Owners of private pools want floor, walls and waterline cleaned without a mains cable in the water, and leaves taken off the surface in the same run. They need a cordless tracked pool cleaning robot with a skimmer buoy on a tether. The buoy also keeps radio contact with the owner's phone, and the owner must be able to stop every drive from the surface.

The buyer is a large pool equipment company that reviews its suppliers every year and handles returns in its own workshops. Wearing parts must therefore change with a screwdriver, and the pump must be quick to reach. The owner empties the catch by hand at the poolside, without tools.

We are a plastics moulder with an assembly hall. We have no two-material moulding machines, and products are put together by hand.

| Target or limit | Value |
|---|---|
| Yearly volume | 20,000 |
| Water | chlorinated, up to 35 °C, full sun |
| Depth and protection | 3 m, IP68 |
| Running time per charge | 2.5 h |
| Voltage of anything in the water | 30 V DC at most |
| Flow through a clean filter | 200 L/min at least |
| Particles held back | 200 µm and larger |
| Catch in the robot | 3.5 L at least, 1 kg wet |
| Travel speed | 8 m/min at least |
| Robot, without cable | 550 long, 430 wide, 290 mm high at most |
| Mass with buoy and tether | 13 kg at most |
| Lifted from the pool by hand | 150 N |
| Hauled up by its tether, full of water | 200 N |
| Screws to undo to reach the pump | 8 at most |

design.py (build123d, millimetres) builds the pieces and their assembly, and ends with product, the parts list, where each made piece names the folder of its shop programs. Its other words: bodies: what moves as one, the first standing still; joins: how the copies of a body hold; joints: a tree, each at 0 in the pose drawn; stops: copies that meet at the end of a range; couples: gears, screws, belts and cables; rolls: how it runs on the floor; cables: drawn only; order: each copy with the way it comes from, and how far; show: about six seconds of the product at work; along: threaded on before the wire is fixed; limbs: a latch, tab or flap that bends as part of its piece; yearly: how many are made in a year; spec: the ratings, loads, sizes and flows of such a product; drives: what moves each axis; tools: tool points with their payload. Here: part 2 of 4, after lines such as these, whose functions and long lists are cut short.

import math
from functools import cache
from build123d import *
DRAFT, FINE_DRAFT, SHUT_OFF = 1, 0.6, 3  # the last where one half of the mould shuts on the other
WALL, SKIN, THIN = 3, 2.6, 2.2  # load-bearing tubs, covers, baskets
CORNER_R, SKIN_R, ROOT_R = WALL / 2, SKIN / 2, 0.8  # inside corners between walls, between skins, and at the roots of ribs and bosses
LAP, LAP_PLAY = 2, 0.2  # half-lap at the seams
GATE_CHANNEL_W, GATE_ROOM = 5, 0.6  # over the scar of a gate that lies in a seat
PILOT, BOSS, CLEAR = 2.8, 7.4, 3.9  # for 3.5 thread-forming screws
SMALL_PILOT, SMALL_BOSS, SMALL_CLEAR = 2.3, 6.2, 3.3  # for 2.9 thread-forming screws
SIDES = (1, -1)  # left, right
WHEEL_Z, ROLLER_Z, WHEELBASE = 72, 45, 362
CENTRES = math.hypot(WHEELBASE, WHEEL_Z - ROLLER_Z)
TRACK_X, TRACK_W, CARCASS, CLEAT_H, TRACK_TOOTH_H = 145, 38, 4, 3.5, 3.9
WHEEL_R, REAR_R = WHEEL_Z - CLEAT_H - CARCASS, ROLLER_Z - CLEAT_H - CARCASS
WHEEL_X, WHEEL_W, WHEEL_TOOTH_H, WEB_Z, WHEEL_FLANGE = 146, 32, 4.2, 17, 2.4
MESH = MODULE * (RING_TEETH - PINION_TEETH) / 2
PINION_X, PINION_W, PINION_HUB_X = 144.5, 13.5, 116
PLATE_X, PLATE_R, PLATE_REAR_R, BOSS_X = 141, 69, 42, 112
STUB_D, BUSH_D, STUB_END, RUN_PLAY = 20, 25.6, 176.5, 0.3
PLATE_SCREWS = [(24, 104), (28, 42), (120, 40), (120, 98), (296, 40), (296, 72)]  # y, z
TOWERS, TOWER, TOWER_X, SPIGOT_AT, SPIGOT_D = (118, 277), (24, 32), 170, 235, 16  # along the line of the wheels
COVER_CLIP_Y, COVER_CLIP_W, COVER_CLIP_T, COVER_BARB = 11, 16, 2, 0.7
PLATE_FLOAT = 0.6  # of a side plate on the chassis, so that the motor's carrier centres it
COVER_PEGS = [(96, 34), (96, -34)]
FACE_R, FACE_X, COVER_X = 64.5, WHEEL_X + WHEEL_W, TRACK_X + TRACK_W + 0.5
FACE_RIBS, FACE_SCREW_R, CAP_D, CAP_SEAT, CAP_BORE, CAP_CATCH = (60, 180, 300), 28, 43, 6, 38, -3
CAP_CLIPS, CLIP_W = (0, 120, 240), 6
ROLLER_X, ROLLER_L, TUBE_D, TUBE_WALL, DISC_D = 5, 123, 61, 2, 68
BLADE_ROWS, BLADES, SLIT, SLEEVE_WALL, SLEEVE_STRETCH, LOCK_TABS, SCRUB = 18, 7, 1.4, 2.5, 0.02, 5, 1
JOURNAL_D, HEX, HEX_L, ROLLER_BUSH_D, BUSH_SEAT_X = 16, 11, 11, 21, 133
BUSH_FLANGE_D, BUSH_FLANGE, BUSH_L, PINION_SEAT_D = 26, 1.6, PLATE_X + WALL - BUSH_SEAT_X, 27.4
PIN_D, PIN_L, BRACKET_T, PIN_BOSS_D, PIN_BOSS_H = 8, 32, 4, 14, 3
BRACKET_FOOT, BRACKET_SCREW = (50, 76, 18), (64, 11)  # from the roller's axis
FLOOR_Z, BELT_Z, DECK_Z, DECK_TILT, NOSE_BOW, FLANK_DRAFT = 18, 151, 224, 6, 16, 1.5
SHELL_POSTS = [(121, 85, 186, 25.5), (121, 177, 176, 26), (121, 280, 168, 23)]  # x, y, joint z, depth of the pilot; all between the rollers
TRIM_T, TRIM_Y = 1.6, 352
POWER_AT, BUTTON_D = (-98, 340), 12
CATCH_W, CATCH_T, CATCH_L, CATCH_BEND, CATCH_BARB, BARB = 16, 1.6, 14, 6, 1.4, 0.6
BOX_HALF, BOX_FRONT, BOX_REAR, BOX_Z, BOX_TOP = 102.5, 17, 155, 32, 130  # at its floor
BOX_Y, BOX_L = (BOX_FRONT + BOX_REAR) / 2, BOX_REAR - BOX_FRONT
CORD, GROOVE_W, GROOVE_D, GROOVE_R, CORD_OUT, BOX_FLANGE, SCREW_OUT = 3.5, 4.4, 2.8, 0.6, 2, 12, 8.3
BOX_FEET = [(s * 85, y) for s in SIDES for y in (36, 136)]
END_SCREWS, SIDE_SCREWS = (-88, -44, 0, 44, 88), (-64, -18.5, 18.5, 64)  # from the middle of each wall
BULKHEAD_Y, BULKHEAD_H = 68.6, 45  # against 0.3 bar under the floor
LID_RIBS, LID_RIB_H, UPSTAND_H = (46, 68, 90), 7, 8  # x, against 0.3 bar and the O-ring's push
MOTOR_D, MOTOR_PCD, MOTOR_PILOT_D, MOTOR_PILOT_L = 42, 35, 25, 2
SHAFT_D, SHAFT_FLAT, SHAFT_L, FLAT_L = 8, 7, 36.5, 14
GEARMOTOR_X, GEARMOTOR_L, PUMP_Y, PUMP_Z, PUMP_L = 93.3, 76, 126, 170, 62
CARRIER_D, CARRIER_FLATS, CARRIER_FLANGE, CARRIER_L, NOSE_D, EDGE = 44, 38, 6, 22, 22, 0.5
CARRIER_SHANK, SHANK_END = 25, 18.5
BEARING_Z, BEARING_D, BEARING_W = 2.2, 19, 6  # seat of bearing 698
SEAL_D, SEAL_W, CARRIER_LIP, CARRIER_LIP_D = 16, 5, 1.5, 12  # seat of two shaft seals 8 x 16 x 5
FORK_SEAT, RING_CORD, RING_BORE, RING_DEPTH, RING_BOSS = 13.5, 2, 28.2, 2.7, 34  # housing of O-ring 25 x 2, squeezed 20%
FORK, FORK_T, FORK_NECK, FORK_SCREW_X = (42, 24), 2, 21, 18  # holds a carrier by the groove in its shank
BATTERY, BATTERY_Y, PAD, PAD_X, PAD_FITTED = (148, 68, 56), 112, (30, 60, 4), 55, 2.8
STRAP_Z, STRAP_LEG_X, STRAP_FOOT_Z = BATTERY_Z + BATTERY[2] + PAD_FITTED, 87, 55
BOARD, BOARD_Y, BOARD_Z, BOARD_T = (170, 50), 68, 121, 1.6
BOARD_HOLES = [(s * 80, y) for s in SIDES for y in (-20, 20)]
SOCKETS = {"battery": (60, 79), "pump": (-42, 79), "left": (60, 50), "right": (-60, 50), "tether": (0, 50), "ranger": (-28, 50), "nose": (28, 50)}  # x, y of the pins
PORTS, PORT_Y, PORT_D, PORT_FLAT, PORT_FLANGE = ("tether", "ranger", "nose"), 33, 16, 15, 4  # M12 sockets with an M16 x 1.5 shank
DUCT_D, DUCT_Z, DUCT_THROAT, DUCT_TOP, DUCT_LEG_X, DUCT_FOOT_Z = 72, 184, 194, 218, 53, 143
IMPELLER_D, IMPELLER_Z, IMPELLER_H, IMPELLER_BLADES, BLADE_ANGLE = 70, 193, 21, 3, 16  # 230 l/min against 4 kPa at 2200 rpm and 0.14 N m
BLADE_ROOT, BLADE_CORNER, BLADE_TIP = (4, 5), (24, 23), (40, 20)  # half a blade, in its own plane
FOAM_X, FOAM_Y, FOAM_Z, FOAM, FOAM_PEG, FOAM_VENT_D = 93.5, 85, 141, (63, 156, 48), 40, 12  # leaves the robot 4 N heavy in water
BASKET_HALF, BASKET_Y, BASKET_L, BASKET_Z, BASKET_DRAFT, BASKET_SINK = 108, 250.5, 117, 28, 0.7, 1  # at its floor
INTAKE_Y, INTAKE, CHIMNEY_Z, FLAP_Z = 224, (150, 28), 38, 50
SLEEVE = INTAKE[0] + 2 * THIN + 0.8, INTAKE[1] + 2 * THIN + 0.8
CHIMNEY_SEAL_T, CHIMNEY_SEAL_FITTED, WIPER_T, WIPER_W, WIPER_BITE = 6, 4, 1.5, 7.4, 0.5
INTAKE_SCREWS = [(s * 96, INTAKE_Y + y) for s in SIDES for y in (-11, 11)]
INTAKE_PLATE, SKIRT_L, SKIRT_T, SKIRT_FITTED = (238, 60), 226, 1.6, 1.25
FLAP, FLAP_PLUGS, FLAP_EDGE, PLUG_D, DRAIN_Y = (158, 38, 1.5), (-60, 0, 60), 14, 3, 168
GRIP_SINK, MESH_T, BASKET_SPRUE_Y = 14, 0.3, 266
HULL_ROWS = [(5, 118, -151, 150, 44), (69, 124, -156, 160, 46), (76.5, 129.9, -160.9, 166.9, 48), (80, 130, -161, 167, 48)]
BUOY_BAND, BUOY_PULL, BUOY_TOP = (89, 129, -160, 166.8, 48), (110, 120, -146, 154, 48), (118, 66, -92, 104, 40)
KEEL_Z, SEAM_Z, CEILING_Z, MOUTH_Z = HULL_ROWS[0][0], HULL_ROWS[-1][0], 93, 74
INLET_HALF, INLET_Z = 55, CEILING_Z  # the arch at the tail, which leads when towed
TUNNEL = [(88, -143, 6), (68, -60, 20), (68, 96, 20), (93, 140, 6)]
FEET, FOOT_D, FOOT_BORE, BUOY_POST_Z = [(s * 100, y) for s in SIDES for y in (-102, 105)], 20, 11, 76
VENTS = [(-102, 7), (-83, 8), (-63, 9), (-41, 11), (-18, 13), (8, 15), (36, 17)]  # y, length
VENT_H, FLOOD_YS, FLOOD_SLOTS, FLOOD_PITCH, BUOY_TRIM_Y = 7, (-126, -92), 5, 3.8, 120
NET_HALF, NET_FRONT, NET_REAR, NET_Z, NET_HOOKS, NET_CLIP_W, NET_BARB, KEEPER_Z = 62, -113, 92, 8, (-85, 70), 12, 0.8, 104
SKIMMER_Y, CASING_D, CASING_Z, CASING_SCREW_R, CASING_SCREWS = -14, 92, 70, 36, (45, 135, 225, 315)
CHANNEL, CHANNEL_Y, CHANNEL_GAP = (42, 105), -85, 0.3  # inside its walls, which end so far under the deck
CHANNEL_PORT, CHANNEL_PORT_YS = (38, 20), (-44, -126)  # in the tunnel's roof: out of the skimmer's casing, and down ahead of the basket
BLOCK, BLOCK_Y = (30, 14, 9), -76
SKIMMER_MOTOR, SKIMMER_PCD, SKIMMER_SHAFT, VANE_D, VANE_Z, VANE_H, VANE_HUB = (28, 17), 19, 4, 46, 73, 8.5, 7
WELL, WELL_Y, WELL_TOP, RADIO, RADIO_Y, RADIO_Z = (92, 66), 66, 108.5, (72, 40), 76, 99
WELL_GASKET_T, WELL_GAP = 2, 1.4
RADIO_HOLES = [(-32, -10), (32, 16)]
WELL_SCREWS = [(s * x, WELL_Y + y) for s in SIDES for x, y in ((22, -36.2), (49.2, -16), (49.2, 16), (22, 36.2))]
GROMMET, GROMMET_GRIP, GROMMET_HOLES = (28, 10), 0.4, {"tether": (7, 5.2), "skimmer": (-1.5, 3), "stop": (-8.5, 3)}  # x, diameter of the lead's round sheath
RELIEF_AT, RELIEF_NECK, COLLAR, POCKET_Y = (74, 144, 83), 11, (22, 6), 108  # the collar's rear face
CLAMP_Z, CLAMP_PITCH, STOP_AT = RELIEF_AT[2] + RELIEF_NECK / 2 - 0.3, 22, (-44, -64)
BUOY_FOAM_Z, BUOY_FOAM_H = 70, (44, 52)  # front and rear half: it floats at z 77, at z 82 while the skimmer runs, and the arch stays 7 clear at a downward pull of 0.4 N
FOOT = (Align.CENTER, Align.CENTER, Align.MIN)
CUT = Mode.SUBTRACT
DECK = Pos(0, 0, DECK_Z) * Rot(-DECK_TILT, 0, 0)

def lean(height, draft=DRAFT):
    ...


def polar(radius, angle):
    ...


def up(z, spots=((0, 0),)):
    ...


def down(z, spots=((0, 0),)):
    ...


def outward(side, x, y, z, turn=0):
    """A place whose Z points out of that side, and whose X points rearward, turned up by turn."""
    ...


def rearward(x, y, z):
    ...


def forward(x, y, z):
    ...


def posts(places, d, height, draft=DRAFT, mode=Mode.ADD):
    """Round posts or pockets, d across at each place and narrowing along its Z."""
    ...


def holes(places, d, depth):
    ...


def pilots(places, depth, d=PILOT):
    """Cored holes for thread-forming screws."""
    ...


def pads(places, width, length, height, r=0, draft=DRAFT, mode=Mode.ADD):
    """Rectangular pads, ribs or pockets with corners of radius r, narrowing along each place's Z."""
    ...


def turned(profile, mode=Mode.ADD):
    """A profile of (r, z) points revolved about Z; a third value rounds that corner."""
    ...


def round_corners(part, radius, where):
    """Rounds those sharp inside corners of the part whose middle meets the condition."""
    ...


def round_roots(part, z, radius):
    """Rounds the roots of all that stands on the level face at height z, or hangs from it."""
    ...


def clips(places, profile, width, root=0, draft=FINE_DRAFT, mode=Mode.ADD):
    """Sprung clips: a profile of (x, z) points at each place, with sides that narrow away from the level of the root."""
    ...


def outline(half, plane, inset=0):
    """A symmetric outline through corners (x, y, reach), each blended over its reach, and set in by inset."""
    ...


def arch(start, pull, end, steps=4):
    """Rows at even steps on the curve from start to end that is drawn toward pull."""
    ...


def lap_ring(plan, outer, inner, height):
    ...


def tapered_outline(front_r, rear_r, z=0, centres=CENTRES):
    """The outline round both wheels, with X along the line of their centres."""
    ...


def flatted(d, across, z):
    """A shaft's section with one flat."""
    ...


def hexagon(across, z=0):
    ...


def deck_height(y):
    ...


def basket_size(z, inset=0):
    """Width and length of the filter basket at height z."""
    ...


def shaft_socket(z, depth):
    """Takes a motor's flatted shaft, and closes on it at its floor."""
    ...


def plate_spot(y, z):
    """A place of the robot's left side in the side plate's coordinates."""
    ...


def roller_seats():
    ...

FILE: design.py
@cache
def make_left_side_plate():
    towers, tower_h, seat_h = [(x, 0) for x in TOWERS], TOWER_X - PLATE_X, PLATE_X - BUSH_SEAT_X
    stub_h, pinion, reach = STUB_END - PLATE_X, [plate_spot(MESH, WHEEL_Z)], PLATE_X - GEARMOTOR_X - SHANK_END - 0.4
    with BuildPart() as plate:
        loft([tapered_outline(PLATE_R - less, PLATE_REAR_R - less, z) for z, less in ((0, 1.2), (1.2, 0), (WALL, 0.03))], ruled=True)
        # ribs that stiffen it and guide the track
        slope = math.degrees(math.asin((WHEEL_R - REAR_R) / CENTRES))
        for s in SIDES:
            pads([Rot(0, 0, -s * slope) * Pos(192, s * (WHEEL_R - TRACK_TOOTH_H - 2.5), WALL)], 276, 2.2, 18)
        for x in (72, 150, 235, 318):
            pads(up(WALL, [(x, 0)]), 2, 2 * (WHEEL_R - TRACK_TOOTH_H - 2.5 - lean(x, slope)), 12)
        # hollow towers with slots for the cover's clips, and sockets for its pegs
        pads(up(WALL, towers), *TOWER, tower_h - WALL, 3)
        pads(up(0, towers), TOWER[0] - 2 * THIN, TOWER[1] - 2 * THIN, tower_h - WALL, 0.8, mode=CUT)
        pads(down(tower_h, [(x, s * (COVER_CLIP_Y - 2)) for x in TOWERS for s in SIDES]), COVER_CLIP_W + 1, 4, WALL, 0, 0, CUT)
        posts(up(WALL, COVER_PEGS), 9.4, tower_h - WALL)
        round_roots(plate.part, WALL, ROOT_R)
        posts(down(tower_h, COVER_PEGS), 4.7, tower_h - WALL, FINE_DRAFT, CUT)
        # stub axle
        posts(up(WALL), STUB_D, stub_h - WALL, FINE_DRAFT)
        posts(up(0), STUB_D - 5.2, stub_h - WALL, FINE_DRAFT, CUT)
        posts(down(stub_h - WALL), 8.6, 11)
        pilots(down(stub_h), 15, 3.3)
        pads(up(0, [(0, s * 13.5) for s in SIDES]), 4.2, 3.2, WALL, 0, 0, CUT)  # for the bush's lugs
        # seats of the bushes for rollers and drive pinion, and holes
        posts(down(0, roller_seats()), ROLLER_BUSH_D + 5.4, seat_h)
        posts(up(-seat_h, roller_seats()), ROLLER_BUSH_D, seat_h + WALL, FINE_DRAFT, CUT)
        posts(down(0, pinion), PINION_SEAT_D, reach, FINE_DRAFT)  # it centres the plate on the nose of the motor's carrier
        posts(up(-reach, pinion), NOSE_D + 0.2, reach + WALL - BUSH_FLANGE - BUSH_L, FINE_DRAFT, CUT)
        posts(down(0, [(SPIGOT_AT, 0)]), SPIGOT_D, seat_h)  # and this clocks it in the chassis
        round_roots(plate.part, 0, SKIN_R)
        posts(up(-seat_h, [(SPIGOT_AT, 0)]), SPIGOT_D - 4.6, seat_h, mode=CUT)
        holes(down(WALL, pinion), BUSH_FLANGE_D + 0.3, BUSH_FLANGE)
        posts(down(WALL - BUSH_FLANGE, pinion), ROLLER_BUSH_D, BUSH_L, FINE_DRAFT, CUT)
        holes(up(0, [plate_spot(y, z) for y, z in PLATE_SCREWS]), CLEAR + PLATE_FLOAT, WALL)
    return plate.part


def make_right_side_plate():
    with BuildPart() as plate:
        add(mirror(make_left_side_plate(), Plane.XZ, mode=Mode.PRIVATE))
    return plate.part


def make_wheel_bush():
    """Its origin lies on the side plate's outer face."""
    length, flange = FACE_X + 0.5 - PLATE_X - WALL, 1.6
    with BuildPart() as bush:
        posts(up(0), 32, flange, 2)
        posts(up(flange), BUSH_D, length - flange, FINE_DRAFT)
        pads(down(0, [(0, s * 13.5) for s in SIDES]), 4, 3, 2.5, 0, 3)
        posts(up(0), STUB_D + 0.15, length, FINE_DRAFT, CUT)
    return bush.part


def make_wheel_disc():
    """Keeps the wheel on its bush; its origin lies on the stub's end."""
    sink = FACE_X + 0.5 - STUB_END
    with BuildPart() as disc:
        turned([(2.3, 0), (8.8, 0), (9.3, sink), (16, sink), (15.8, sink + THIN), (7, sink + THIN), (6.6, 2.5), (2.3, 2.5)])
    return disc.part


def make_wheel_face():
    lip, top, boss_h = COVER_X - FACE_X, 11, WHEEL_W - WEB_Z - WALL
    spots = [polar(FACE_SCREW_R, angle) for angle in FACE_RIBS]
    ribs = lambda z, r=41.5: [Rot(0, 0, angle) * Pos(r, 0, z) for angle in FACE_RIBS]
    with BuildPart() as face:
        turned([(CAP_BORE / 2 + 0.2, CAP_SEAT), (23, CAP_SEAT), (54, 3.2, SKIN_R), (57, 9.6), (58.5, top), (62, top), (FACE_R - 0.4, 8.6), (FACE_R - 0.02, lip + 1.6), (FACE_R, lip), (FACE_R - 2.2, lip),
                (FACE_R - 2.5, 7.8, SKIN_R), (61.2, 8.7, SKIN_R), (59, 8.6, SKIN_R), (55.5, 0.8), (CAP_BORE / 2 + 2.2, 3.8, SKIN_R), (CAP_BORE / 2 + 2, CAP_CATCH), (CAP_BORE / 2, CAP_CATCH)])
        with BuildPart(mode=Mode.ADD):  # three hollow ribs, each with a ridge
            pads(ribs(2.4), 37, 13, 7, 3, 14)
            pads(ribs(9.4, 40), 24, 4, 1, 1.5, 20)
            pads([place * Rot(0, 0, 45) for place in ribs(2.4, 59)], 18, 18, 6.9, 3, 14)  # each flares into the rim
            turned([(0, 0), (55.2, 0), (55.2, 2), (58.6, 9.6), (58.6, top), (0, top)], Mode.INTERSECT)
            turned([(0, 0), (55, 0), (55, 2), (0, 7)], CUT)
        pads(ribs(0, 42), 24, 9, 7.2, 2.5, 14, CUT)
        posts(down(7.6, spots), BOSS + 0.4, 7.6 + boss_h, FINE_DRAFT)
        pilots(up(-boss_h, spots), boss_h + 7)
    return face.part


def make_hub_cap():
    """Its origin lies on the wheel face; three clips, each under a notch."""
    catch, back = CAP_CATCH - CAP_SEAT, CAP_BORE / 2 - 0.1
    with BuildPart() as cap:
        turned([(0, 3), (18.6, 2.2), (19, 2.8), (20.6, 2.8), (CAP_D / 2 - 0.1, 1.6), (CAP_D / 2, 0), (17, 0), (0, 0.8)])
        pads([Rot(0, 0, angle) * Pos(back + 2.3, 0) for angle in CAP_CLIPS], 5, CLIP_W + 0.6, 3, 0, -DRAFT, CUT)
        clip = [(back - 1.8, 0.5), (back - 1.5, catch - 2.6), (back - 0.4, catch - 2.6), (back + BARB, catch - 0.6), (back + BARB, catch - 0.1), (back - 0.05, catch - 0.1), (back - 0.2, 0.5)]
        clips([Rot(0, 0, angle) for angle in CAP_CLIPS], clip, CLIP_W, 0, SHUT_OFF)
    return cap.part


@cache
def cover_form(wall=0):
    """The side cover as a solid, or what lies inside a wall of that thickness."""
    ridge, rear_r = 7.4, REAR_R
    with BuildPart() as form:
        loft([tapered_outline(FACE_R - wall - less, rear_r - wall - 1.6 * less, z) for z, less in ((0, 0), (1.5, 0.02), (2.8, 0.4), (8, 4))], ruled=True)
        for x, fall in ((-WHEEL_Z, 1.6), (CENTRES + WHEEL_Z, 6.4)):  # the crease grows toward the rear
            with BuildSketch(Plane.YZ.offset(x)):
                eaves = ridge - wall - lean(WHEEL_Z, fall)
                Polygon((-WHEEL_Z, -5), (WHEEL_Z, -5), (WHEEL_Z, eaves), (0, ridge - wall), (-WHEEL_Z, eaves), align=None)
        loft(ruled=True, mode=Mode.INTERSECT)
        posts(up(-1), 2 * (FACE_R + 0.8 + wall), 10, -2, CUT)
        pads(up(-1, [(-25 + 6 * wall, 0)]), 104, 140, 10, 0, -2, CUT)
    return form.part


def cover_clip_places():
    return [Pos(x, 0) * Rot(0, 0, turn) * Pos(COVER_CLIP_Y, 0) for x in TOWERS for turn in (90, 270)]


def make_side_cover():
    """Four clips hold it: each goes in at about 10 N, and is prised out over its ramp at about 30 N."""
    reach, catch = COVER_X - TOWER_X, TOWER_X - WALL - COVER_X
    with BuildPart() as cover:
        add(cover_form())
        add(cover_form(THIN), mode=CUT)
        # clips with the stops between them, pegs and ribs
        clip = [(-COVER_CLIP_T - 0.2, 5), (-COVER_CLIP_T + 0.3, catch - 3.4), (-0.6, catch - 3.4), (COVER_BARB, catch - 0.8), (COVER_BARB, catch - 0.4), (0, catch), (0, -1), (COVER_BARB, 0), (COVER_BARB + 0.1, 5)]
        clips(cover_clip_places(), clip, COVER_CLIP_W)
        pads(down(5.6, [(x, 0) for x in TOWERS]), COVER_CLIP_W, 2, 5.6 + reach, 0, FINE_DRAFT)
        posts(down(4.4, COVER_PEGS), 4.7, 4.4 + reach + 6, FINE_DRAFT)
        pads(down(4.8, [(205, s * 18) for s in SIDES]), 230, 1.5, 4.6)
    return cover.part


# ---------------------------------------------------------------- rollers

def tube_core(depth):
    """The bore from one end inward, with three ribs that key the tube to its hubs."""
    ends = []
    for z in (0, depth):
        with BuildSketch(Plane.XY.offset(z)) as section:
            less = lean(z, FINE_DRAFT)
            Circle(TUBE_D / 2 - TUBE_WALL - less)
            with PolarLocations(TUBE_D / 2 - TUBE_WALL, 3):
                Rectangle(4 + 2 * less, 3.2 + 2 * less, mode=CUT)
        ends.append(section.sketch)
    return loft(ends, ruled=True, mode=Mode.PRIVATE)


def tube_cores():
    return [place * tube_core(ROLLER_L / 2) for place in up(0) + down(ROLLER_L)]


def make_roller_tube():
    """Its tapered ends lead the sleeve on, and a groove along it keys it."""
    with BuildPart() as tube:
        turned([(0, 0), (TUBE_D / 2 - 0.8, 0), (TUBE_D / 2, 2), (TUBE_D / 2, ROLLER_L - 2), (TUBE_D / 2 - 0.8, ROLLER_L), (0, ROLLER_L)])
        add(tube_cores(), mode=CUT)
        with Locations((TUBE_D / 2, 0)):
            Box(3, 2.2, ROLLER_L, align=FOOT, mode=CUT)
    return tube.part


def blade_sleeve(tip):
    """Rows of slit blades and one row of short tabs."""
    base = TUBE_D / 2 + SLEEVE_WALL
    pitch, tab_pitch = (ROLLER_L + SLIT) / BLADES, ROLLER_L / (LOCK_TABS + 0.6)
    with BuildSketch() as blades:
        with Locations(*[Rot(0, 0, 360 * k / BLADE_ROWS) for k in range(1, BLADE_ROWS)]):
            Polygon((base - 1, -0.9), (tip, -0.6), (tip, 0.6), (base - 1, 0.9), align=None)
    with BuildSketch() as tab:
        Polygon((base - 1, -3.5), (base + 2, -3.5), (base + 2, -1), (tip - 4, -0.8), (tip - 4, 0.8), (base + 2, 1), (base + 2, 3.5), (base - 1, 3.5), align=None)
    row, lock = extrude(blades.sketch, pitch - SLIT), extrude(tab.sketch, tab_pitch - 8)
    with BuildPart() as sleeve:
        with BuildSketch():
            Circle(base)
            Circle(TUBE_D / 2 * (1 - SLEEVE_STRETCH), mode=CUT)
            RectangleRounded(GATE_CHANNEL_W, TUBE_D + 2 * GATE_ROOM, GATE_ROOM, mode=CUT)  # two channels, as the tube goes in either way round
            with Locations((TUBE_D / 2, 0)):
                Rectangle(2.6, 2)
        extrude(amount=ROLLER_L)
        add([Pos(0, 0, k * pitch) * row for k in range(BLADES)] + [Pos(0, 0, 4 + (k + 0.3) * tab_pitch) * lock for k in range(LOCK_TABS)])
    return sleeve.part


def make_front_sleeve():
    return blade_sleeve(ROLLER_Z + SCRUB)


def make_rear_sleeve():
    return blade_sleeve(ROLLER_Z - 0.1)


def hub_plug(thickness):
    """A windowed disc on z = 0, and below it the slotted plug that goes into the tube."""
    plug_d, depth = TUBE_D - 2 * TUBE_WALL + 0.08, 12
    turned([(0, 0), (DISC_D / 2, 0), (DISC_D / 2 - 0.03, thickness - 0.8), (DISC_D / 2 - 0.9, thickness), (0, thickness)])
    turned([(plug_d / 2 - 2.2, 0), (plug_d / 2, 0), (plug_d / 2 - lean(depth - 1, FINE_DRAFT), 1 - depth), (plug_d / 2 - 0.8, -depth), (plug_d / 2 - 2, -depth)])
    pads([Rot(0, 0, 120 * k) * Pos(plug_d / 2 - 1, 0, -depth) for k in range(3)], 6, 3.95, depth, mode=CUT)
    with BuildSketch() as windows:
        with PolarLocations(20, 6, 30):
            SlotOverall(13, 7, rotation=90)
    extrude(windows.sketch, thickness, mode=CUT)


def make_outer_hub():
    shoulder = PINION_X - ROLLER_X - ROLLER_L
    with BuildPart() as hub:
        hub_plug(WALL)
        posts(up(WALL), JOURNAL_D, shoulder - WALL, FINE_DRAFT)
        extrude(hexagon(HEX, shoulder), HEX_L, taper=FINE_DRAFT)
        posts(up(0), JOURNAL_D - 5.6, shoulder - 2.5, mode=CUT)
        pilots(down(shoulder + HEX_L), HEX_L + 2.5)
    return hub.part


def make_inner_hub():
    thickness = ROLLER_X - BRACKET_T / 2 - 0.5
    with BuildPart() as hub:
        hub_plug(thickness)
        posts(down(0), PIN_D + 5.6, PIN_L / 2 + 1 - ROLLER_X + THIN)  # its blind bore keeps the pin in
        posts(down(0), PIN_BOSS_D + 5.4, PIN_BOSS_H)
        posts(down(thickness), PIN_BOSS_D + 1, PIN_BOSS_H, mode=CUT)
        posts(down(thickness), PIN_D + 0.55, PIN_L / 2 + 1 - ROLLER_X + thickness, FINE_DRAFT, CUT)
    return hub.part


def make_roller_bush():
    """For a roller or a drive pinion; its flange is shut in between the seat and the part that runs in it."""
    with BuildPart() as bush:
        posts(down(0), BUSH_FLANGE_D, BUSH_FLANGE, 2)
        posts(up(0), ROLLER_BUSH_D + 0.08, BUSH_L, FINE_DRAFT)
        posts(up(-BUSH_FLANGE), JOURNAL_D + RUN_PLAY, BUSH_L + BUSH_FLANGE, FINE_DRAFT, CUT)
    return bush.part


def make_centre_bracket():
    """Carries the inner ends of two roller halves, and leans on the chassis under a knock; X points to the chassis, Y up."""
    start, end, half = BRACKET_FOOT
    floor = FLOOR_Z - ROLLER_Z
    with BuildPart() as bracket:
        with BuildSketch():
            Circle(32)
            Polygon((0, floor - 5), (end, floor - 5), (end, floor), (start - 1.5, floor), (start - 1.5, 4), (22, 22), align=None)
            with PolarLocations(19, 4, 45):
                Circle(7, mode=CUT)
        extrude(amount=BRACKET_T / 2, both=True)
        posts(up(BRACKET_T / 2) + down(-BRACKET_T / 2), PIN_BOSS_D, PIN_BOSS_H)
        holes(up(-PIN_L / 2), PIN_D - 0.08, PIN_L)
        pads([forward((start + end) / 2, floor, 0)], end - start, 2 * half, WALL, 4, 0)  # foot
        holes([forward(BRACKET_SCREW[0], floor, s * BRACKET_SCREW[1]) for s in SIDES], CLEAR, WALL)
    return bracket.part


# ---------------------------------------------------------------- motor unit

def box_plan(out):
    """Width, length and corner radius of an outline that stands out by so much from the inside of the box's rim."""
    more = lean(BOX_TOP - BOX_Z, FINE_DRAFT) - WALL + out
    return 2 * (BOX_HALF + more), BOX_L + 2 * more, 3.5 + out


def box_layer(place, out, height, draft=0, mode=Mode.ADD):
    width, length, r = box_plan(out)
    pads([Pos(0, BOX_Y) * place], width, length, height, r, draft, mode)


def gearmotor_place(side):
    return outward(side, GEARMOTOR_X, MESH, WHEEL_Z)


def ring_housing(place):
    """The bore for a seal carrier, and round its mouth the housing of the O-ring."""
    with BuildPart() as pin:
        posts([place * Pos(0, 0, CARRIER_FLANGE)], CARRIER_SHANK + 0.15, FORK_SEAT - CARRIER_FLANGE, 0)
        posts([place * Pos(0, 0, FORK_SEAT - RING_DEPTH)], RING_BORE, RING_DEPTH, 0)
        posts([place * Pos(0, 0, FORK_SEAT - 0.3)], RING_BORE, 0.3, -40)
    return pin.part


def fork_places(z=0):
    """Left drive, right drive, pump; each fork opens toward the robot's front, and comes from behind."""
    return [place * Rot(0, 0, turn) for place, turn in zip(carrier_places(FORK_SEAT + z), (-90, -90, 0))]


def fork_screws(z=0):
    """Two for each fork."""
    return [place * Pos(s * FORK_SCREW_X, 0) for place in fork_places(z) for s in SIDES]


def fork_bosses():
    """For the forks' screws, with Z pointing into the box."""
    return [place * Rot(180, 0, 0) for place in fork_screws()]


def lid_screw_places():
    """On the box's rim, with X pointing out."""
    ends = [Pos(x, BOX_Y + s * (BOX_L / 2 + SCREW_OUT), BOX_TOP) * Rot(0, 0, 90 * s) for s in SIDES for x in END_SCREWS]
    return ends + [Pos(s * (BOX_HALF + SCREW_OUT), BOX_Y + y, BOX_TOP) * Rot(0, 0, 90 - 90 * s) for s in SIDES for y in SIDE_SCREWS]


def strap_legs():
    return [(s * STRAP_LEG_X, BATTERY_Y) for s in SIDES]


def make_motor_box():
    height, floor, top = BOX_TOP - BOX_Z, BOX_Z + WALL, down(BOX_TOP)[0]
    bosses, seat_x = [place * Rot(180, 0, 0) for place in lid_screw_places()], GEARMOTOR_X + CARRIER_FLANGE
    with BuildPart() as box:
        box_layer(top, WALL, height, FINE_DRAFT)
        fillet(box.edges().group_by(Axis.Z)[0], WALL + CORNER_R)
        box_layer(top, CORD_OUT + GROOVE_W + 2, GROOVE_D + SKIN, DRAFT)
        round_roots(box.part, BOX_TOP - GROOVE_D - SKIN, CORNER_R)
        box_layer(top, BOX_FLANGE, WALL + 0.4, DRAFT)
        round_roots(box.part, BOX_TOP - WALL - 0.4, ROOT_R)
        posts(bosses, BOSS + 0.4, 11)
        clips(lid_screw_places(), [(-SCREW_OUT - 1, -1), (-SCREW_OUT - 1, -19.5), (-2.5, -10.5), (-2.5, -1)], 2.2)  # gussets
        posts(down(BOX_Z, BOX_FEET), BOSS + 0.4, BOX_Z - FLOOR_Z - WALL)
        round_roots(box.part, BOX_Z, CORNER_R)
        posts([gearmotor_place(side) * Pos(0, 0, FORK_SEAT - 5.5) for side in SIDES], RING_BOSS + 0.4, 5.5, 2)
        posts(fork_bosses()[:4], SMALL_BOSS, 5.5, -2)
        box_layer(top, 0, height - WALL, FINE_DRAFT, CUT)
        pads(up(floor, [(0, BULKHEAD_Y)]), 2 * BOX_HALF - WALL, 2.4, BULKHEAD_H, 0, FINE_DRAFT)
        round_corners(box.part, CORNER_R, lambda at: BOX_Z < at.Z < floor + BULKHEAD_H - 1 and abs(at.X) < BOX_HALF - 1)
        # the motors' cradles, the fence round the battery, and the bosses for its strap
        pads(up(floor, [(s * 42, MESH) for s in SIDES]), 2.2, 24, WHEEL_Z - MOTOR_D / 2 - floor - 0.2)
        pads(up(floor, [(s * (BATTERY[0] / 2 + 1.5), BATTERY_Y) for s in SIDES]), 2.2, 44, 22)
        pads(up(floor, [(x, BATTERY_Y + s * (BATTERY[1] / 2 + 1.5)) for s in SIDES for x in (-45, 45)]), 30, 2.2, 22)
        posts(up(floor, strap_legs()), BOSS + 0.6, STRAP_FOOT_Z - floor)
        round_roots(box.part, floor, ROOT_R)
        pilots(down(STRAP_FOOT_Z, strap_legs()), STRAP_FOOT_Z - floor)
        with BuildPart(mode=CUT) as groove:  # of the O-ring
            box_layer(top, CORD_OUT + GROOVE_W, GROOVE_D)
            box_layer(top, CORD_OUT, GROOVE_D, 0, CUT)
            fillet(groove.edges().group_by(Axis.Z)[0], GROOVE_R)
        pilots(bosses, 11)
        pilots(up(FLOOR_Z + WALL, BOX_FEET), 11.5)
        pilots(fork_bosses()[:4], 4.8, SMALL_PILOT)  # blind, as the box is sealed
        add([ring_housing(gearmotor_place(side)) for side in SIDES], mode=CUT)
        # for each gearmotor: two square seats for its carrier's flange, and two ribs that key the flange's flat
        seats = [(s * (seat_x + 1), MESH + y) for s in SIDES for y in (-17, 17)]
        pads(up(floor, seats), 2.6, 3, WHEEL_Z - 15 - floor, 0, FINE_DRAFT)
        pads(up(WHEEL_Z - 15, seats), 2, 2.4, 27, 0, 0)
        pads(up(floor, [(s * (seat_x - 2), MESH + y) for s in SIDES for y in (-8.5, 8.5)]), 7, 2.6, WHEEL_Z - CARRIER_FLATS / 2 - floor - 0.05, 0, FINE_DRAFT)
    return box.part


def board_screws():
    return [(x, BOARD_Y + y) for x, y in BOARD_HOLES]


def port_places(z=0):
    return [Pos(SOCKETS[name][0], PORT_Y, BOX_TOP + WALL + z) for name in PORTS]


def make_box_lid():
    top, seat = BOX_TOP + WALL, PUMP_Z + CARRIER_FLANGE
    pump, legs = [(0, PUMP_Y)], [(s * DUCT_LEG_X, PUMP_Y) for s in SIDES]
    with BuildPart() as lid:
        box_layer(up(BOX_TOP)[0], BOX_FLANGE, WALL, DRAFT)
        posts(lid_screw_places(), BOSS + 2, WALL)
        with BuildPart(mode=Mode.ADD):  # an upstand over the O-ring keeps the lid flat between its screws
            box_layer(up(top)[0], CORD_OUT + 3.4, UPSTAND_H, DRAFT)
            box_layer(up(top)[0], CORD_OUT + 1, UPSTAND_H, -DRAFT, CUT)
        # tower of the pump motor, with four keys for the flats of its carrier
        posts(up(top, pump), CARRIER_D + 9, seat + WALL - top)
        posts(up(seat + WALL, pump), RING_BOSS + 0.2, PUMP_Z + FORK_SEAT - seat - WALL)
        posts(fork_bosses()[4:], SMALL_BOSS, PUMP_Z + FORK_SEAT - seat - WALL, -DRAFT)
        posts(up(seat + WALL, [(0, PUMP_Y - CARRIER_D / 2)]), 5, PUMP_Z + FORK_SEAT - seat - WALL)  # for the sprue
        posts(up(BOX_TOP, pump), CARRIER_D + 3, seat - BOX_TOP, mode=CUT)
        round_roots(lid.part, seat, ROOT_R)
        pads(down(seat, [(x, PUMP_Y + s * (CARRIER_FLATS / 2 + 2.1)) for s in SIDES for x in (-8, 8)]), 2.4, 4.1, CARRIER_FLANGE - 1, 0, FINE_DRAFT)
        add(ring_housing(Pos(0, PUMP_Y, PUMP_Z)), mode=CUT)
        pilots(fork_bosses()[4:], 4.8, SMALL_PILOT)
        holes(lid_screw_places(), CLEAR, WALL)
        for place in port_places(-WALL):
            extrude(place * flatted(PORT_D + 0.3, PORT_FLAT + 0.3, 0), WALL, mode=CUT)
        posts(up(top, legs), BOSS + 0.4, DUCT_FOOT_Z - top)
        pilots(down(DUCT_FOOT_Z, legs), 11)
        posts(down(BOX_TOP, board_screws()), SMALL_BOSS + 0.3, BOX_TOP - BOARD_Z)
        holes(up(BOARD_Z, board_screws()), SMALL_PILOT, 9)
        posts(down(BOX_TOP, [(0, BOARD_Y - 6)]), 3.4, BOX_TOP - BOARD_Z)  # backs the board's sockets
        posts(up(top, [(s * FOAM_X, FOAM_Y + y) for s in SIDES for y in (-FOAM_PEG, FOAM_PEG)]), 4.6, FOAM_Z - top + 16)
        pads(up(top, [(s * 74, BOX_Y) for s in SIDES]), 2, BOX_L + 4, FOAM_Z - top)
        pads(down(BOX_TOP, [(s * x, BOX_Y) for s in SIDES for x in LID_RIBS]), 2.4, BOX_L - 2 * WALL, LID_RIB_H, 0, FINE_DRAFT)
        pads(up(top, [(0, y) for y in (56, 80)]), 148, 1.9, UPSTAND_H)
        pads(up(top, [(s * 14, 76) for s in SIDES]), 2.2, 58, 10)
        round_roots(lid.part, top, CORNER_R)
        round_roots(lid.part, BOX_TOP, ROOT_R)
    return lid.part


def motor_screws():
    return [polar(MOTOR_PCD / 2, 45 + 90 * k) for k in range(4)]


def carrier_bore():
    """(r, z) from the motor's face in: the motor's pilot, the bearing's seat, and the seat of the seals, each with a lead-in."""
    steps = ((MOTOR_PILOT_D, 0, BEARING_Z), (BEARING_D, BEARING_Z, BEARING_Z + BEARING_W), (SEAL_D, BEARING_Z + BEARING_W, CARRIER_L - CARRIER_LIP))
    return [point for d, start, end in steps for point in ((d / 2 + EDGE, start), (d / 2, start + EDGE), (d / 2, end))]

def make_seal_carrier():
    """Holds a bearing and two lip seals, and leads the motor's heat out to the water; its origin lies on the motor's face."""
    r, shank, nose, end = CARRIER_D / 2, CARRIER_SHANK / 2, NOSE_D / 2, SHANK_END
    neck, start, stop = FORK_NECK / 2, FORK_SEAT - 0.1, FORK_SEAT + FORK_T + 0.1  # of the fork's groove
    with BuildPart() as carrier:
        turned([(r - EDGE, 0), (r, EDGE), (r, CARRIER_FLANGE - EDGE), (r - EDGE, CARRIER_FLANGE), (shank, CARRIER_FLANGE), (shank, start - 0.2), (shank - 0.2, start), (neck, start),
                (neck, stop), (shank - 0.2, stop), (shank, stop + 0.2), (shank, end - 1), (shank - 1, end), (nose, end),
                (nose, CARRIER_L - 1), (nose - 1, CARRIER_L), (CARRIER_LIP_D / 2, CARRIER_L), (CARRIER_LIP_D / 2, CARRIER_L - CARRIER_LIP), *carrier_bore()[::-1]])
        Box(2 * CARRIER_D, CARRIER_FLATS, CARRIER_L, align=FOOT, mode=Mode.INTERSECT)
        with Locations(*up(CARRIER_FLANGE, motor_screws())):
            CounterSinkHole(1.7, 3.4, counter_sink_angle=90)
    return carrier.part


def make_carrier_fork():
    """Slides into the groove of a carrier, and keeps the water from pushing it in; its origin lies on the carrier's axis."""
    slot = FORK_NECK + 0.2
    with BuildPart() as fork:
        with BuildSketch():
            with Locations((0, 3)):
                RectangleRounded(*FORK, 5)
            with Locations((0, slot / 2 - 30)):
                SlotOverall(60, slot, rotation=90, mode=CUT)
            with Locations(*[(s * FORK_SCREW_X, 0) for s in SIDES]):
                Circle(SMALL_CLEAR / 2, mode=CUT)
        extrude(amount=FORK_T)
    return fork.part


def make_battery_strap():
    """Holds the pack between foam pads, clear of the box's lid, and shields it from the pump motor; its origin is the middle of its underside."""
    width, length, drop = BATTERY[0] + 4, BATTERY[1] + 6, STRAP_Z - STRAP_FOOT_Z
    legs = [(x, 0) for x, _ in strap_legs()]
    with BuildPart() as lips:
        pads(down(0), width - 4, length, 10)
        with BuildPart(mode=CUT) as channel:
            pads(down(0), width + 4, length - 2 * THIN, 10, 0, -DRAFT)
            fillet(channel.edges().group_by(Axis.Z)[-1], SKIN_R)
    with BuildPart() as strap:
        pads(up(0), width, length, SKIN, 2)
        pads(up(0), 2 * STRAP_LEG_X + 16, 24, SKIN, 7)
        posts(down(0, legs), 13.4, drop, FINE_DRAFT)
        round_roots(strap.part, 0, ROOT_R)
        add(lips.part)
        posts(down(SKIN, legs), 9.2, drop + SKIN - WALL, FINE_DRAFT, CUT)
        round_roots(strap.part, WALL - drop, ROOT_R)
        holes(up(-drop, legs), CLEAR, WALL)
    return strap.part


def make_battery_pad():
    with BuildPart() as pad:
        pads(up(0), *PAD, 4, 0)
    return pad.part


def make_main_board():
    with BuildPart() as board:
        pads(up(0), *BOARD, BOARD_T, 0, 0)
        holes(up(0, BOARD_HOLES), 3.2, BOARD_T)
    return board.part


def blade_plane(k):
    """A blade's middle plane; its leading edge is the lower one when it turns anticlockwise from above."""
    return Plane(Rot(0, 0, 360 * k / IMPELLER_BLADES) * Pos(0, 0, IMPELLER_H / 2) * Rot(-BLADE_ANGLE, 0, 0))


def blade_sketch(k):
    half = [BLADE_ROOT, BLADE_CORNER, BLADE_TIP]
    with BuildSketch(blade_plane(k)) as blade:
        Polygon(*[(x, -y) for x, y in half], *half[::-1], align=None)
    return blade.sketch


def make_impeller():
    socket = PUMP_Z + SHAFT_L - IMPELLER_Z
    with BuildPart() as impeller:
        for k in range(IMPELLER_BLADES):
            extrude(blade_sketch(k), 1.2, dir=(0, 0, 1), both=True)
        posts(up(0), IMPELLER_D, IMPELLER_H, 0, Mode.INTERSECT)
        posts(up(0), 14.4, IMPELLER_H, FINE_DRAFT)
        shaft_socket(0, socket)
        posts(down(IMPELLER_H), 9.4, IMPELLER_H - socket - WALL, mode=CUT)
        holes(up(0), 4.3, IMPELLER_H)
    return impeller.part


def make_pump_duct():
    """Its origin lies on the pump's axis, at the floor."""
    r, legs = DUCT_D / 2, [(s * DUCT_LEG_X, 0) for s in SIDES]
    with BuildPart() as duct:
        turned([(r + 6, DUCT_Z), (r + 1.8, DUCT_Z + 4), (r, DUCT_THROAT), (r + 0.4, DUCT_TOP), (r + THIN - 0.2, DUCT_TOP), (r + THIN + 0.3, DUCT_THROAT), (r + 4, DUCT_Z + 5),
                (r + 7, DUCT_Z + THIN), (r + 10, DUCT_Z + THIN), (r + 10.03, DUCT_Z)])
        pads(up(DUCT_Z, [(s * (DUCT_LEG_X - 0.5), 0) for s in SIDES]), 17, 20, THIN, 5)
        posts(down(DUCT_Z, legs), 13.4, DUCT_Z - DUCT_FOOT_Z, FINE_DRAFT)
        posts(down(DUCT_Z + THIN, legs), 9.2, DUCT_Z + THIN - DUCT_FOOT_Z - WALL, FINE_DRAFT, CUT)
        holes(up(DUCT_FOOT_Z, legs), CLEAR, WALL)
    return duct.part


def make_foam_block():
    with BuildPart() as foam:
        pads(up(0), *FOAM, 12, 2)
        posts(up(0, [(0, s * FOAM_PEG) for s in SIDES]), 3.9, 17, mode=CUT)
        posts(down(FOAM[2], [(SHELL_POSTS[0][0] - FOAM_X, 0)]), 19, FOAM[2], mode=CUT)  # room for a post of the chassis
        posts(up(0), FOAM_VENT_D, FOAM[2], mode=CUT)  # lets the air out from between the lid's ribs
    return foam.part


# ---------------------------------------------------------------- intake and filter

def make_intake_plate():
    """Its origin lies on the chassis' underside, in the middle of the slot."""
    spots = [(x, y - INTAKE_Y) for x, y in INTAKE_SCREWS]
    with BuildPart() as plate:
        pads(down(-SKIRT_FITTED), *INTAKE_PLATE, SKIN, 5, 12)
        pads(up(-SKIRT_FITTED), INTAKE[0] + 5, INTAKE[1] + 5, SKIRT_FITTED, 8)
        posts(up(-SKIRT_FITTED, spots), BOSS, SKIRT_FITTED)
        pads(down(0), *INTAKE, SKIN + SKIRT_FITTED, 6, -10, CUT)
        pads(down(-SKIRT_FITTED, [(0, s * (INTAKE_PLATE[1] / 2 - 9.5)) for s in SIDES]), SKIRT_L + 0.6, 3.3, 1.2, mode=CUT)  # for the skirts' beads
        holes(down(0, spots), CLEAR, SKIN + SKIRT_FITTED)
    return plate.part


def skirt_section():
    """A beaded foot for the intake plate to trap, and a lip that sweeps 3 above the floor."""
    return [(-11, 0), (0.3 + SKIRT_T, 0), (4.5, 3 - FLOOR_Z), (3.3, 3 - FLOOR_Z), (0.4, -SKIRT_T), (-8, -SKIRT_T), (-8, -SKIRT_T - 1), (-11, -SKIRT_T - 1)]


def make_intake_skirt():
    with BuildPart() as skirt:
        with BuildSketch(Plane.YZ):
            Polygon(*skirt_section()[::-1], align=None)
        extrude(amount=SKIRT_L / 2, both=True)
    return skirt.part


def make_flap():
    """A non-return flap that hinges on a row of pull-through plugs."""
    with BuildPart() as flap:
        pads(down(0), *FLAP, 4, 0)
        with BuildPart(mode=Mode.PRIVATE) as plug:
            turned([(0, 0), (PLUG_D / 2, 0), (PLUG_D / 2, WALL), (PLUG_D / 2 + 0.6, WALL), (PLUG_D / 2 + 0.6, WALL + 0.6), (0.9, WALL + 3), (0, WALL + 3)])
        with Locations(*up(0, [(x, FLAP_EDGE) for x in FLAP_PLUGS])):
            add(plug.part)
    return flap.part


@cache
def basket_form(wall=0, floor=None):
    """The filter basket as a solid, or what lies inside a wall of that thickness."""
    top, bottom = deck_height(BASKET_Y - BASKET_L / 2) + 2, BASKET_Z + (wall if floor is None else floor)
    with BuildPart() as form:
        pads(down(top, [(0, BASKET_Y)]), *basket_size(top, wall), top - bottom, 11 - wall, BASKET_DRAFT)
    return form.part


@cache
def basket_windows():
    """Two rows of windows in each wall: the cutters from the front, the rear, the left and the right."""
    sets = []
    for turn, count, width, reach in ((0, 4, 42, BASKET_L / 2), (180, 4, 42, BASKET_L / 2), (90, 2, 42, BASKET_HALF), (270, 2, 42, BASKET_HALF)):
        with BuildPart() as cutters:
            pads([Pos(0, BASKET_Y) * Rot(0, 0, turn) * forward((k - (count - 1) / 2) * (width + 6), 3 - reach, z) for k in range(count) for z in (70, 138)], width, 62, 8, 3, 0)
        sets.append(cutters.part)
    return sets


def under_deck(depth):
    return DECK * Pos(0, BASKET_Y, -depth) * Box(300, 300, 60, align=FOOT, mode=Mode.PRIVATE)


def grip_z():
    return deck_height(BASKET_Y) - GRIP_SINK


def make_filter_basket():
    ledge, bead, sleeve = FLAP_Z - WALL, FLOOR_Z + WALL + CHIMNEY_SEAL_FITTED, [(0, INTAKE_Y)]
    with BuildPart() as basket:
        add(basket_form())
        add([basket_form(THIN), *basket_windows(), under_deck(BASKET_SINK)], mode=CUT)
        # sleeve over the chassis' chimney: its bead presses into the foam ring, and its top is the seat of the flap
        pads(up(BASKET_Z + THIN, sleeve), SLEEVE[0] + 2 * THIN, SLEEVE[1] + 2 * THIN, FLAP_Z - BASKET_Z - THIN, 10)
        pads(down(BASKET_Z, sleeve), SLEEVE[0] + 2 * THIN, SLEEVE[1] + 2 * THIN, BASKET_Z - bead, 10, 6)
        pads(up(bead, sleeve), *SLEEVE, ledge - bead, 8, mode=CUT)
        posts(down(BASKET_Z, [(0, BASKET_SPRUE_Y)]), 5, BASKET_Z - bead)  # for the sprue
        pads(up(ledge, [(0, INTAKE_Y - 3)]), INTAKE[0] - 2, INTAKE[1] - 6, WALL, 5, 0, CUT)
        holes(up(ledge, [(x, INTAKE_Y - 1 + FLAP_EDGE) for x in FLAP_PLUGS]), PLUG_D + 0.1, WALL)
    return basket.part


def make_chimney_seal():
    """A closed-cell ring on the floor round the chimney; the basket squeezes it by a third."""
    with BuildPart() as seal:
        pads(up(0), SLEEVE[0] + 14, SLEEVE[1] + 14, CHIMNEY_SEAL_T, 15, 0)
        pads(up(0), INTAKE[0] + 2 * THIN - 0.4, INTAKE[1] + 2 * THIN - 0.4, CHIMNEY_SEAL_T, 7.8, 0, CUT)
    return seal.part


def wiper_place():
    """Under the deck, round the hatch."""
    tilt = math.radians(DECK_TILT)
    return DECK * Pos(0, BASKET_Y / math.cos(tilt) + lean(SKIN + WIPER_T / 2, DECK_TILT), -SKIN * math.cos(tilt) - WIPER_T)


def make_hatch_wiper():
    """A flat frame whose inner edge bears on the basket's wall, so that no water passes over the rim to the pump."""
    width, length = basket_size(deck_height(BASKET_Y) - SKIN, WIPER_BITE)
    length /= math.cos(math.radians(DECK_TILT))
    with BuildPart() as wiper:
        pads(up(0), width + 2 * WIPER_W, length + 2 * WIPER_W, WIPER_T, 10 + WIPER_W, 0)
        pads(up(0), width, length, WIPER_T, 10.4, 0, CUT)
        pads(up(0, [(0, length / 2 + 8.8)]), CATCH_W + 14, 12, WIPER_T, 2, 0, CUT)  # room for the keeper of the lid's catch
    return wiper.part


def make_basket_handle():
    """A bar across the basket, its ends welded to the side walls; its origin is the middle of its top."""
    width = basket_size(grip_z(), THIN)[0]
    with BuildPart() as handle:
        pads(down(0), width, 18, 10, 0, BASKET_DRAFT)
        pads(down(-THIN), width - 2 * THIN, 18 - 2 * THIN, 10, 0, -BASKET_DRAFT, CUT)
    return handle.part


# ---------------------------------------------------------------- buoy

def buoy_plan(row, inset=0, drop=0):
    z, half, front, rear, reach = row
    return outline([(half, front, reach), (half, rear, reach)], Plane.XY.offset(z - drop), inset)


@cache
def tunnel_form(wall=0):
    """The water's way between the two hulls, grown by wall."""
    with BuildPart() as form:
        loft([outline(TUNNEL, Plane.XY.offset(z), lean(z, FLANK_DRAFT) - wall) for z in (0, CEILING_Z + wall)], ruled=True)
        with BuildPart(mode=CUT) as pocket:  # for the tether's lead
            pads(up(MOUTH_Z + wall, [(INLET_HALF + 31.5 + wall, POCKET_Y + 40 + wall)]), 60, 80, 30, 5 - wall, -DRAFT)
            if wall:
                fillet(pocket.edges().group_by(Axis.Z)[0], SKIN_R)
        if not wall:
            fillet(form.edges().group_by(Axis.Z)[-1], SKIN_R)
        for (half, y, _), way in ((TUNNEL[0], -1), (TUNNEL[-1], 1)):  # the mouths
            mouth = outline([(half - 2.5, -10, 3), (half - 5, MOUTH_Z, 24)], Plane.XZ.offset(4 * way - y), -wall)
            extrude(mouth, 40, dir=(0, way, 0))
        inlet = outline([(INLET_HALF + lean(INLET_Z - MOUTH_Z + 20, SHUT_OFF), MOUTH_Z - 20, 1.5), (INLET_HALF, INLET_Z, 6)], Plane.XZ.offset(4 - TUNNEL[-1][1]), -wall)
        extrude(inlet, 40, dir=(0, 1, 0))
    return form.part


@cache
def hull_form(wall=0):
    """The hull as a solid, or what lies inside a wall of that thickness."""
    with BuildPart() as form:
        loft([buoy_plan(row, wall, -wall * rise) for row, rise in zip(HULL_ROWS, (1, 0.3, 0.3, 0))], ruled=True)
    return form.part


def casing_screws():
    return [(x, SKIMMER_Y + y) for x, y in (polar(CASING_SCREW_R, angle) for angle in CASING_SCREWS)]


def skimmer_screws():
    return [(s * SKIMMER_PCD / 2, SKIMMER_Y) for s in SIDES]


def radio_screws():
    return [(-x, RADIO_Y - y) for x, y in RADIO_HOLES]


def foam_seats():
    """The front and the rear posts, each pair with the foam's thickness there."""
    return zip((FEET[::2], FEET[1::2]), BUOY_FOAM_H)


def net_hooks():
    return [(s * (NET_HALF + 1), y) for s in SIDES for y in NET_HOOKS]


def flood_cutters():
    """Grilles low in the inner walls, through which the floats fill and drain."""
    (mouth, start, _), (waist, end, _) = TUNNEL[:2]
    ys = [y + (k - (FLOOD_SLOTS - 1) / 2) * FLOOD_PITCH for y in FLOOD_YS for k in range(FLOOD_SLOTS)]
    with BuildPart() as slots:
        pads(up(KEEL_Z - 1, [(s * (mouth + 1 + (waist - mouth) * (y - start) / (end - start)), y) for s in SIDES for y in ys]), 8, 2.4, 10, 0, SHUT_OFF)
    return slots.part


def tether_notch():
    """Through the rear wall and the cross wall of the anchorage."""
    x, y, z = RELIEF_AT
    with BuildPart() as notch:
        pads(down(CLAMP_Z, [(x, y + 14)]), RELIEF_NECK + 0.6, 30, CLAMP_Z - z + RELIEF_NECK / 2, 0, DRAFT)
    return notch.part


def clamp_screws():
    return [(RELIEF_AT[0] + s * CLAMP_PITCH / 2, RELIEF_AT[1] + BOSS / 2 + 0.3) for s in (-1, 1)]


def ceiling_block(wall=0):
    """A hollow block under the tunnel's roof, ahead of the pump, or what lies inside a wall of that thickness."""
    with BuildPart() as block:
        pads(down(CEILING_Z + SKIN, [(0, BLOCK_Y)]), BLOCK[0] - 2 * wall, BLOCK[1] - 2 * wall, BLOCK[2] + SKIN - wall, 3 - wall, 2)
    return block.part


def skimmer_channel():
    """Walls on the tunnel's roof, with the deck as their cover: they lead the skimmer's water back to the pool, and keep it out of the floats"""
    (width, length), place, height = CHANNEL, up(CEILING_Z + SKIN, [(0, CHANNEL_Y)]), BUOY_TOP[0] - CEILING_Z
    with BuildPart() as channel:
        pads(place, width + 2 * THIN, length + 2 * THIN, height, 5 + THIN, FINE_DRAFT)
        pads(place, width, length, height, 5, -FINE_DRAFT, CUT)
        add(Pos(0, 0, -CHANNEL_GAP) * deck_form(SKIN), mode=Mode.INTERSECT)
    return channel.part


def make_hull():
    floor, roof, well, (relief_x, relief_y, _) = KEEL_Z + SKIN, CEILING_Z + SKIN, [(0, WELL_Y)], RELIEF_AT
    with BuildPart() as under_deck:
        add(hull_form(SKIN / 2))
        pads(up(SEAM_Z), 200, 310, 30)
    with BuildPart() as hull:
        add(hull_form())
        add(hull_form(SKIN), mode=CUT)
        add(tunnel_form(SKIN) & under_deck.part)
        # inside the floats: along their floors, round the front mouth, and up the rear wall
        at_ends = lambda at: at.Y < TUNNEL[0][1] or at.Y > TUNNEL[-1][1] + WALL and abs(at.X) > INLET_HALF + 2 * SKIN
        round_corners(hull.part, SKIN_R, lambda at: at.Z < floor + 0.01 or at.Z < MOUTH_Z + SKIN + 0.01 and at_ends(at))
        with BuildPart(mode=Mode.ADD):
            # anchorage of the tether: a cross wall for its collar, and two bosses for its clamp, tied to the rear wall
            pads(down(CLAMP_Z, [(relief_x - 2, relief_y + WALL / 2)]), 31, WALL, 30, 0, -FINE_DRAFT)
            pads(down(SEAM_Z, [(x, y + 11) for x, y in clamp_screws()]), THIN, 18, 22, 0, -FINE_DRAFT)
            posts(down(CLAMP_Z, clamp_screws()), BOSS, 30, -FINE_DRAFT)
            add(under_deck.part, mode=Mode.INTERSECT)
        add(lap_ring(lambda inset: buoy_plan(HULL_ROWS[-1], inset), SKIN / 2, SKIN - 0.1, LAP))
        # hollow posts for the deck's screws, with fins that carry the foam
        posts(up(KEEL_Z + 1, FEET), FOOT_BORE + 2 * THIN, BUOY_POST_Z - KEEL_Z - 1, FINE_DRAFT)
        for spots, height in foam_seats():
            pads(up(KEEL_Z + 1, spots), 2.2, 34, BUOY_FOAM_Z - height / 2 - KEEL_Z - 1, 0, FINE_DRAFT)
        round_corners(hull.part, ROOT_R, lambda at: at.Z < BUOY_POST_Z / 2 and any(math.dist((at.X, at.Y), spot) < 18 for spot in FEET))
        # and round the rear mouth, on the side that the anchorage doesn't brace
        round_corners(hull.part, SKIN_R, lambda at: -TUNNEL[-1][0] < at.X < -INLET_HALF and TUNNEL[-1][1] < at.Y < HULL_ROWS[1][3] and at.Z < MOUTH_Z + SKIN + 0.01)
        add(tunnel_form(), mode=CUT)
        posts(up(KEEL_Z, FEET), FOOT_BORE, BUOY_POST_Z - WALL - KEEL_Z, FINE_DRAFT, CUT)
        holes(down(BUOY_POST_Z, FEET), CLEAR, WALL)
        add([flood_cutters(), tether_notch()], mode=CUT)
        for spot, depth in zip(clamp_screws(), (11.5, 18)):
            pilots(down(CLAMP_Z, [spot]), depth)
        add(ceiling_block())
        add(ceiling_block(THIN), mode=CUT)
        round_corners(hull.part, ROOT_R, lambda at: math.dist(at, (0, BLOCK_Y, CEILING_Z)) < BLOCK[0] / 2 + 1 and at.Z < CEILING_Z + 0.01)
        holes(up(CEILING_Z - BLOCK[2], [(0, BLOCK_Y)]), 3, THIN)  # drain
        # on the tunnel's roof: the radio's well, the pump with its channel, and the keepers of the basket's clips
        pads(up(roof, well), WELL[0], WELL[1], WELL_TOP - roof, 5)
        posts(up(roof, WELL_SCREWS), SMALL_BOSS + 1.4, WELL_TOP - roof)
        pads(down(WELL_TOP, well), WELL[0] - 5, WELL[1] - 5, WELL_TOP - roof, 3, mode=CUT)
        posts(up(roof, radio_screws()), SMALL_BOSS, RADIO_Z - roof)
        posts(up(roof, casing_screws()), SMALL_BOSS + 0.2, 6)
        add(skimmer_channel())
        round_roots(hull.part, roof, SKIN_R)
        posts(up(WELL_TOP, WELL_SCREWS), SMALL_BOSS - 0.4, WELL_GAP)  # they set the gasket's squeeze
        pilots(down(WELL_TOP + WELL_GAP, WELL_SCREWS), 12, SMALL_PILOT)
        pads(down(WELL_TOP, [(0, WELL_Y - WELL[1] / 2)]), GROMMET[0], 8, GROMMET[1], 0, 4, CUT)
        posts(down(CEILING_Z, radio_screws()), SMALL_BOSS, 4.6)
        pilots(down(RADIO_Z, radio_screws()), 8.7, SMALL_PILOT)
        holes(up(CEILING_Z, [(0, SKIMMER_Y)]), SKIMMER_SHAFT + 4, SKIN)
        holes(up(CEILING_Z, skimmer_screws()), SMALL_CLEAR, SKIN)
        holes(up(CEILING_Z, casing_screws()), SMALL_PILOT, SKIN + 6)
        pads(up(CEILING_Z, [(0, y) for y in CHANNEL_PORT_YS]), *CHANNEL_PORT, SKIN, 5, 0, CUT)
        pads(up(roof, net_hooks()), 9.4, 17, KEEPER_Z - roof, 2)
        pads(up(CEILING_Z - SKIN_R, net_hooks()), 5.4, 13, KEEPER_Z - CEILING_Z + SKIN_R, 0, FINE_DRAFT, CUT)
    return hull.part


def make_tether_clamp():
    """Shuts the tether's neck into its notch"""
    with BuildPart() as clamp:
        pads(up(0), CLAMP_PITCH + 9, 9, WALL, 3)
        holes(up(0, [(s * CLAMP_PITCH / 2, 0) for s in SIDES]), CLEAR, WALL)
    return clamp.part


@cache
def deck_form(wall=0):
    """The buoy's deck as a solid, or what lies inside a wall of that thickness."""
    dome = [buoy_plan(row, wall * (1 - k / 5), wall * (0.3 + 0.175 * k)) for k, row in enumerate(arch(BUOY_BAND, BUOY_PULL, BUOY_TOP))]
    with BuildPart() as form:
        loft([buoy_plan(HULL_ROWS[-1], wall), dome[0]], ruled=True)
        loft(dome)
    return form.part


@cache
def vent_cutters():
    """Notches in the deck's lower edge: the floats breathe at the sides; at the tail leaves float in, and the tether enters."""
    with BuildPart() as notches:
        for y, length in VENTS:
            pads(up(SEAM_Z - 1, [(s * (HULL_ROWS[-1][1] - 1.5), y) for s in SIDES]), 8, length, VENT_H + 1, 0, 3)
        pads(up(SEAM_Z - 1, [(0, HULL_ROWS[-1][3] - 4)]), 2 * INLET_HALF + 1, 18, INLET_Z - SEAM_Z + 1, 0, 3)
        pads(up(SEAM_Z - 1, [(RELIEF_AT[0], HULL_ROWS[-1][3] - 2)]), RELIEF_NECK + 1.2, 12, CLAMP_Z + 1.6 - SEAM_Z, 0, 3)
    return notches.part


def make_buoy_deck():
    with BuildPart() as room:
        add(deck_form(SKIN))
        posts(up(SEAM_Z - 1, FEET), BOSS, 36, -FINE_DRAFT, CUT)
        for spots, height in foam_seats():  # fins that hold the foam down
            pads(up(BUOY_FOAM_Z + height / 2, spots), 1.5, 26, 24, 0, -FINE_DRAFT, CUT)
    with BuildPart() as deck:
        add(deck_form())
        add([room.part, lap_ring(lambda inset: buoy_plan(HULL_ROWS[-1], inset), SKIN / 2 - LAP_PLAY, SKIN + 0.4, LAP + LAP_PLAY), vent_cutters()], mode=CUT)
        posts(down(SEAM_Z, FEET), BOSS, SEAM_Z - BUOY_POST_Z)  # screw bosses
        pilots(up(BUOY_POST_Z, FEET), 30)
        holes(down(BUOY_TOP[0], [STOP_AT]), BUTTON_D + 0.2, SKIN + 1)  # for the stop button
    return deck.part


def buoy_trim_ends(side, more=0):
    """What is cut from the band ahead of a trim and inboard of it; both ends lean."""
    with BuildPart() as ends:
        pads(down(BUOY_BAND[0] + 1, [(0, BUOY_TRIM_Y + more - 250)]), 400, 500, 12, 0, SHUT_OFF)
        pads(down(BUOY_BAND[0] + 1, [(side * (RELIEF_AT[0] + RELIEF_NECK / 2 + 1.5 + more - 150), 0)]), 300, 500, 12, 0, SHUT_OFF)
    return ends.part


@cache
def make_left_buoy_trim():
    rows = (HULL_ROWS[-1], BUOY_BAND)
    with BuildPart() as trim:
        loft([buoy_plan(row, -TRIM_T - 0.05, drop) for row, drop in zip(rows, (-2.5, 0))], ruled=True)
        loft([buoy_plan(row, -0.05) for row in rows], ruled=True, mode=CUT)
        add(buoy_trim_ends(1), mode=CUT)
    return trim.part


def make_right_buoy_trim():
    with BuildPart() as trim:
        add(mirror(make_left_buoy_trim(), Plane.YZ, mode=Mode.PRIVATE))
    return trim.part


def make_buoy_foot():
    """A plug for the screw's well."""
    with BuildPart() as foot:
        turned([(0, 0), (FOOT_D / 2 - 1.5, 0), (FOOT_D / 2 - 0.2, 1.2), (FOOT_D / 2, KEEL_Z), (FOOT_BORE / 2 + 0.2, KEEL_Z), (FOOT_BORE / 2, KEEL_Z + 7), (FOOT_BORE / 2 - 0.8, KEEL_Z + 8),
                (3, KEEL_Z + 8), (2.7, 3), (0, 3)])
    return foot.part


@cache
def net_form(wall=0):
    """The leaf basket as a solid, or what lies inside a wall of that thickness."""
    rows = [(NET_Z + wall, 6), (NET_Z + 1 + 0.9 * wall, 3.2), (NET_Z + 3.2 + 0.5 * wall, 1.5), (NET_Z + 7 + 0.2 * wall, 0.9), (CEILING_Z, 0)]
    with BuildPart() as form:
        loft([outline([(NET_HALF + 1.4, NET_FRONT - 1, 9), (NET_HALF + 1.4, NET_REAR + 1, 9)], Plane.XY.offset(z), inset + wall * (0.4 if z == rows[0][0] else 1)) for z, inset in rows], ruled=True)
    return form.part


@cache
def net_windows():
    """The cutters from the front, the rear, the left and the right; the rear window is the mouth."""
    with BuildPart() as front:
        pads([forward(s * 31, NET_FRONT + 4, 49) for s in SIDES], 47, 64, 8, 1.5, 0)
    with BuildPart() as rear:
        pads([rearward(0, NET_REAR - 4, 54)], 106, 70, 8, 3, 0)
    sets = [front.part, rear.part]
    for side in SIDES:
        with BuildPart() as flank:
            pads([outward(side, NET_HALF - 4, y, 50) for y in (-62, 26)], 70, 58, 8, 1.5, 0)
        sets.append(flank.part)
    return sets


def net_clip_places():
    return [Pos(0, y) * Rot(0, 0, turn) * Pos(NET_HALF + 1.3, 0) for y in NET_HOOKS for turn in (0, 180)]
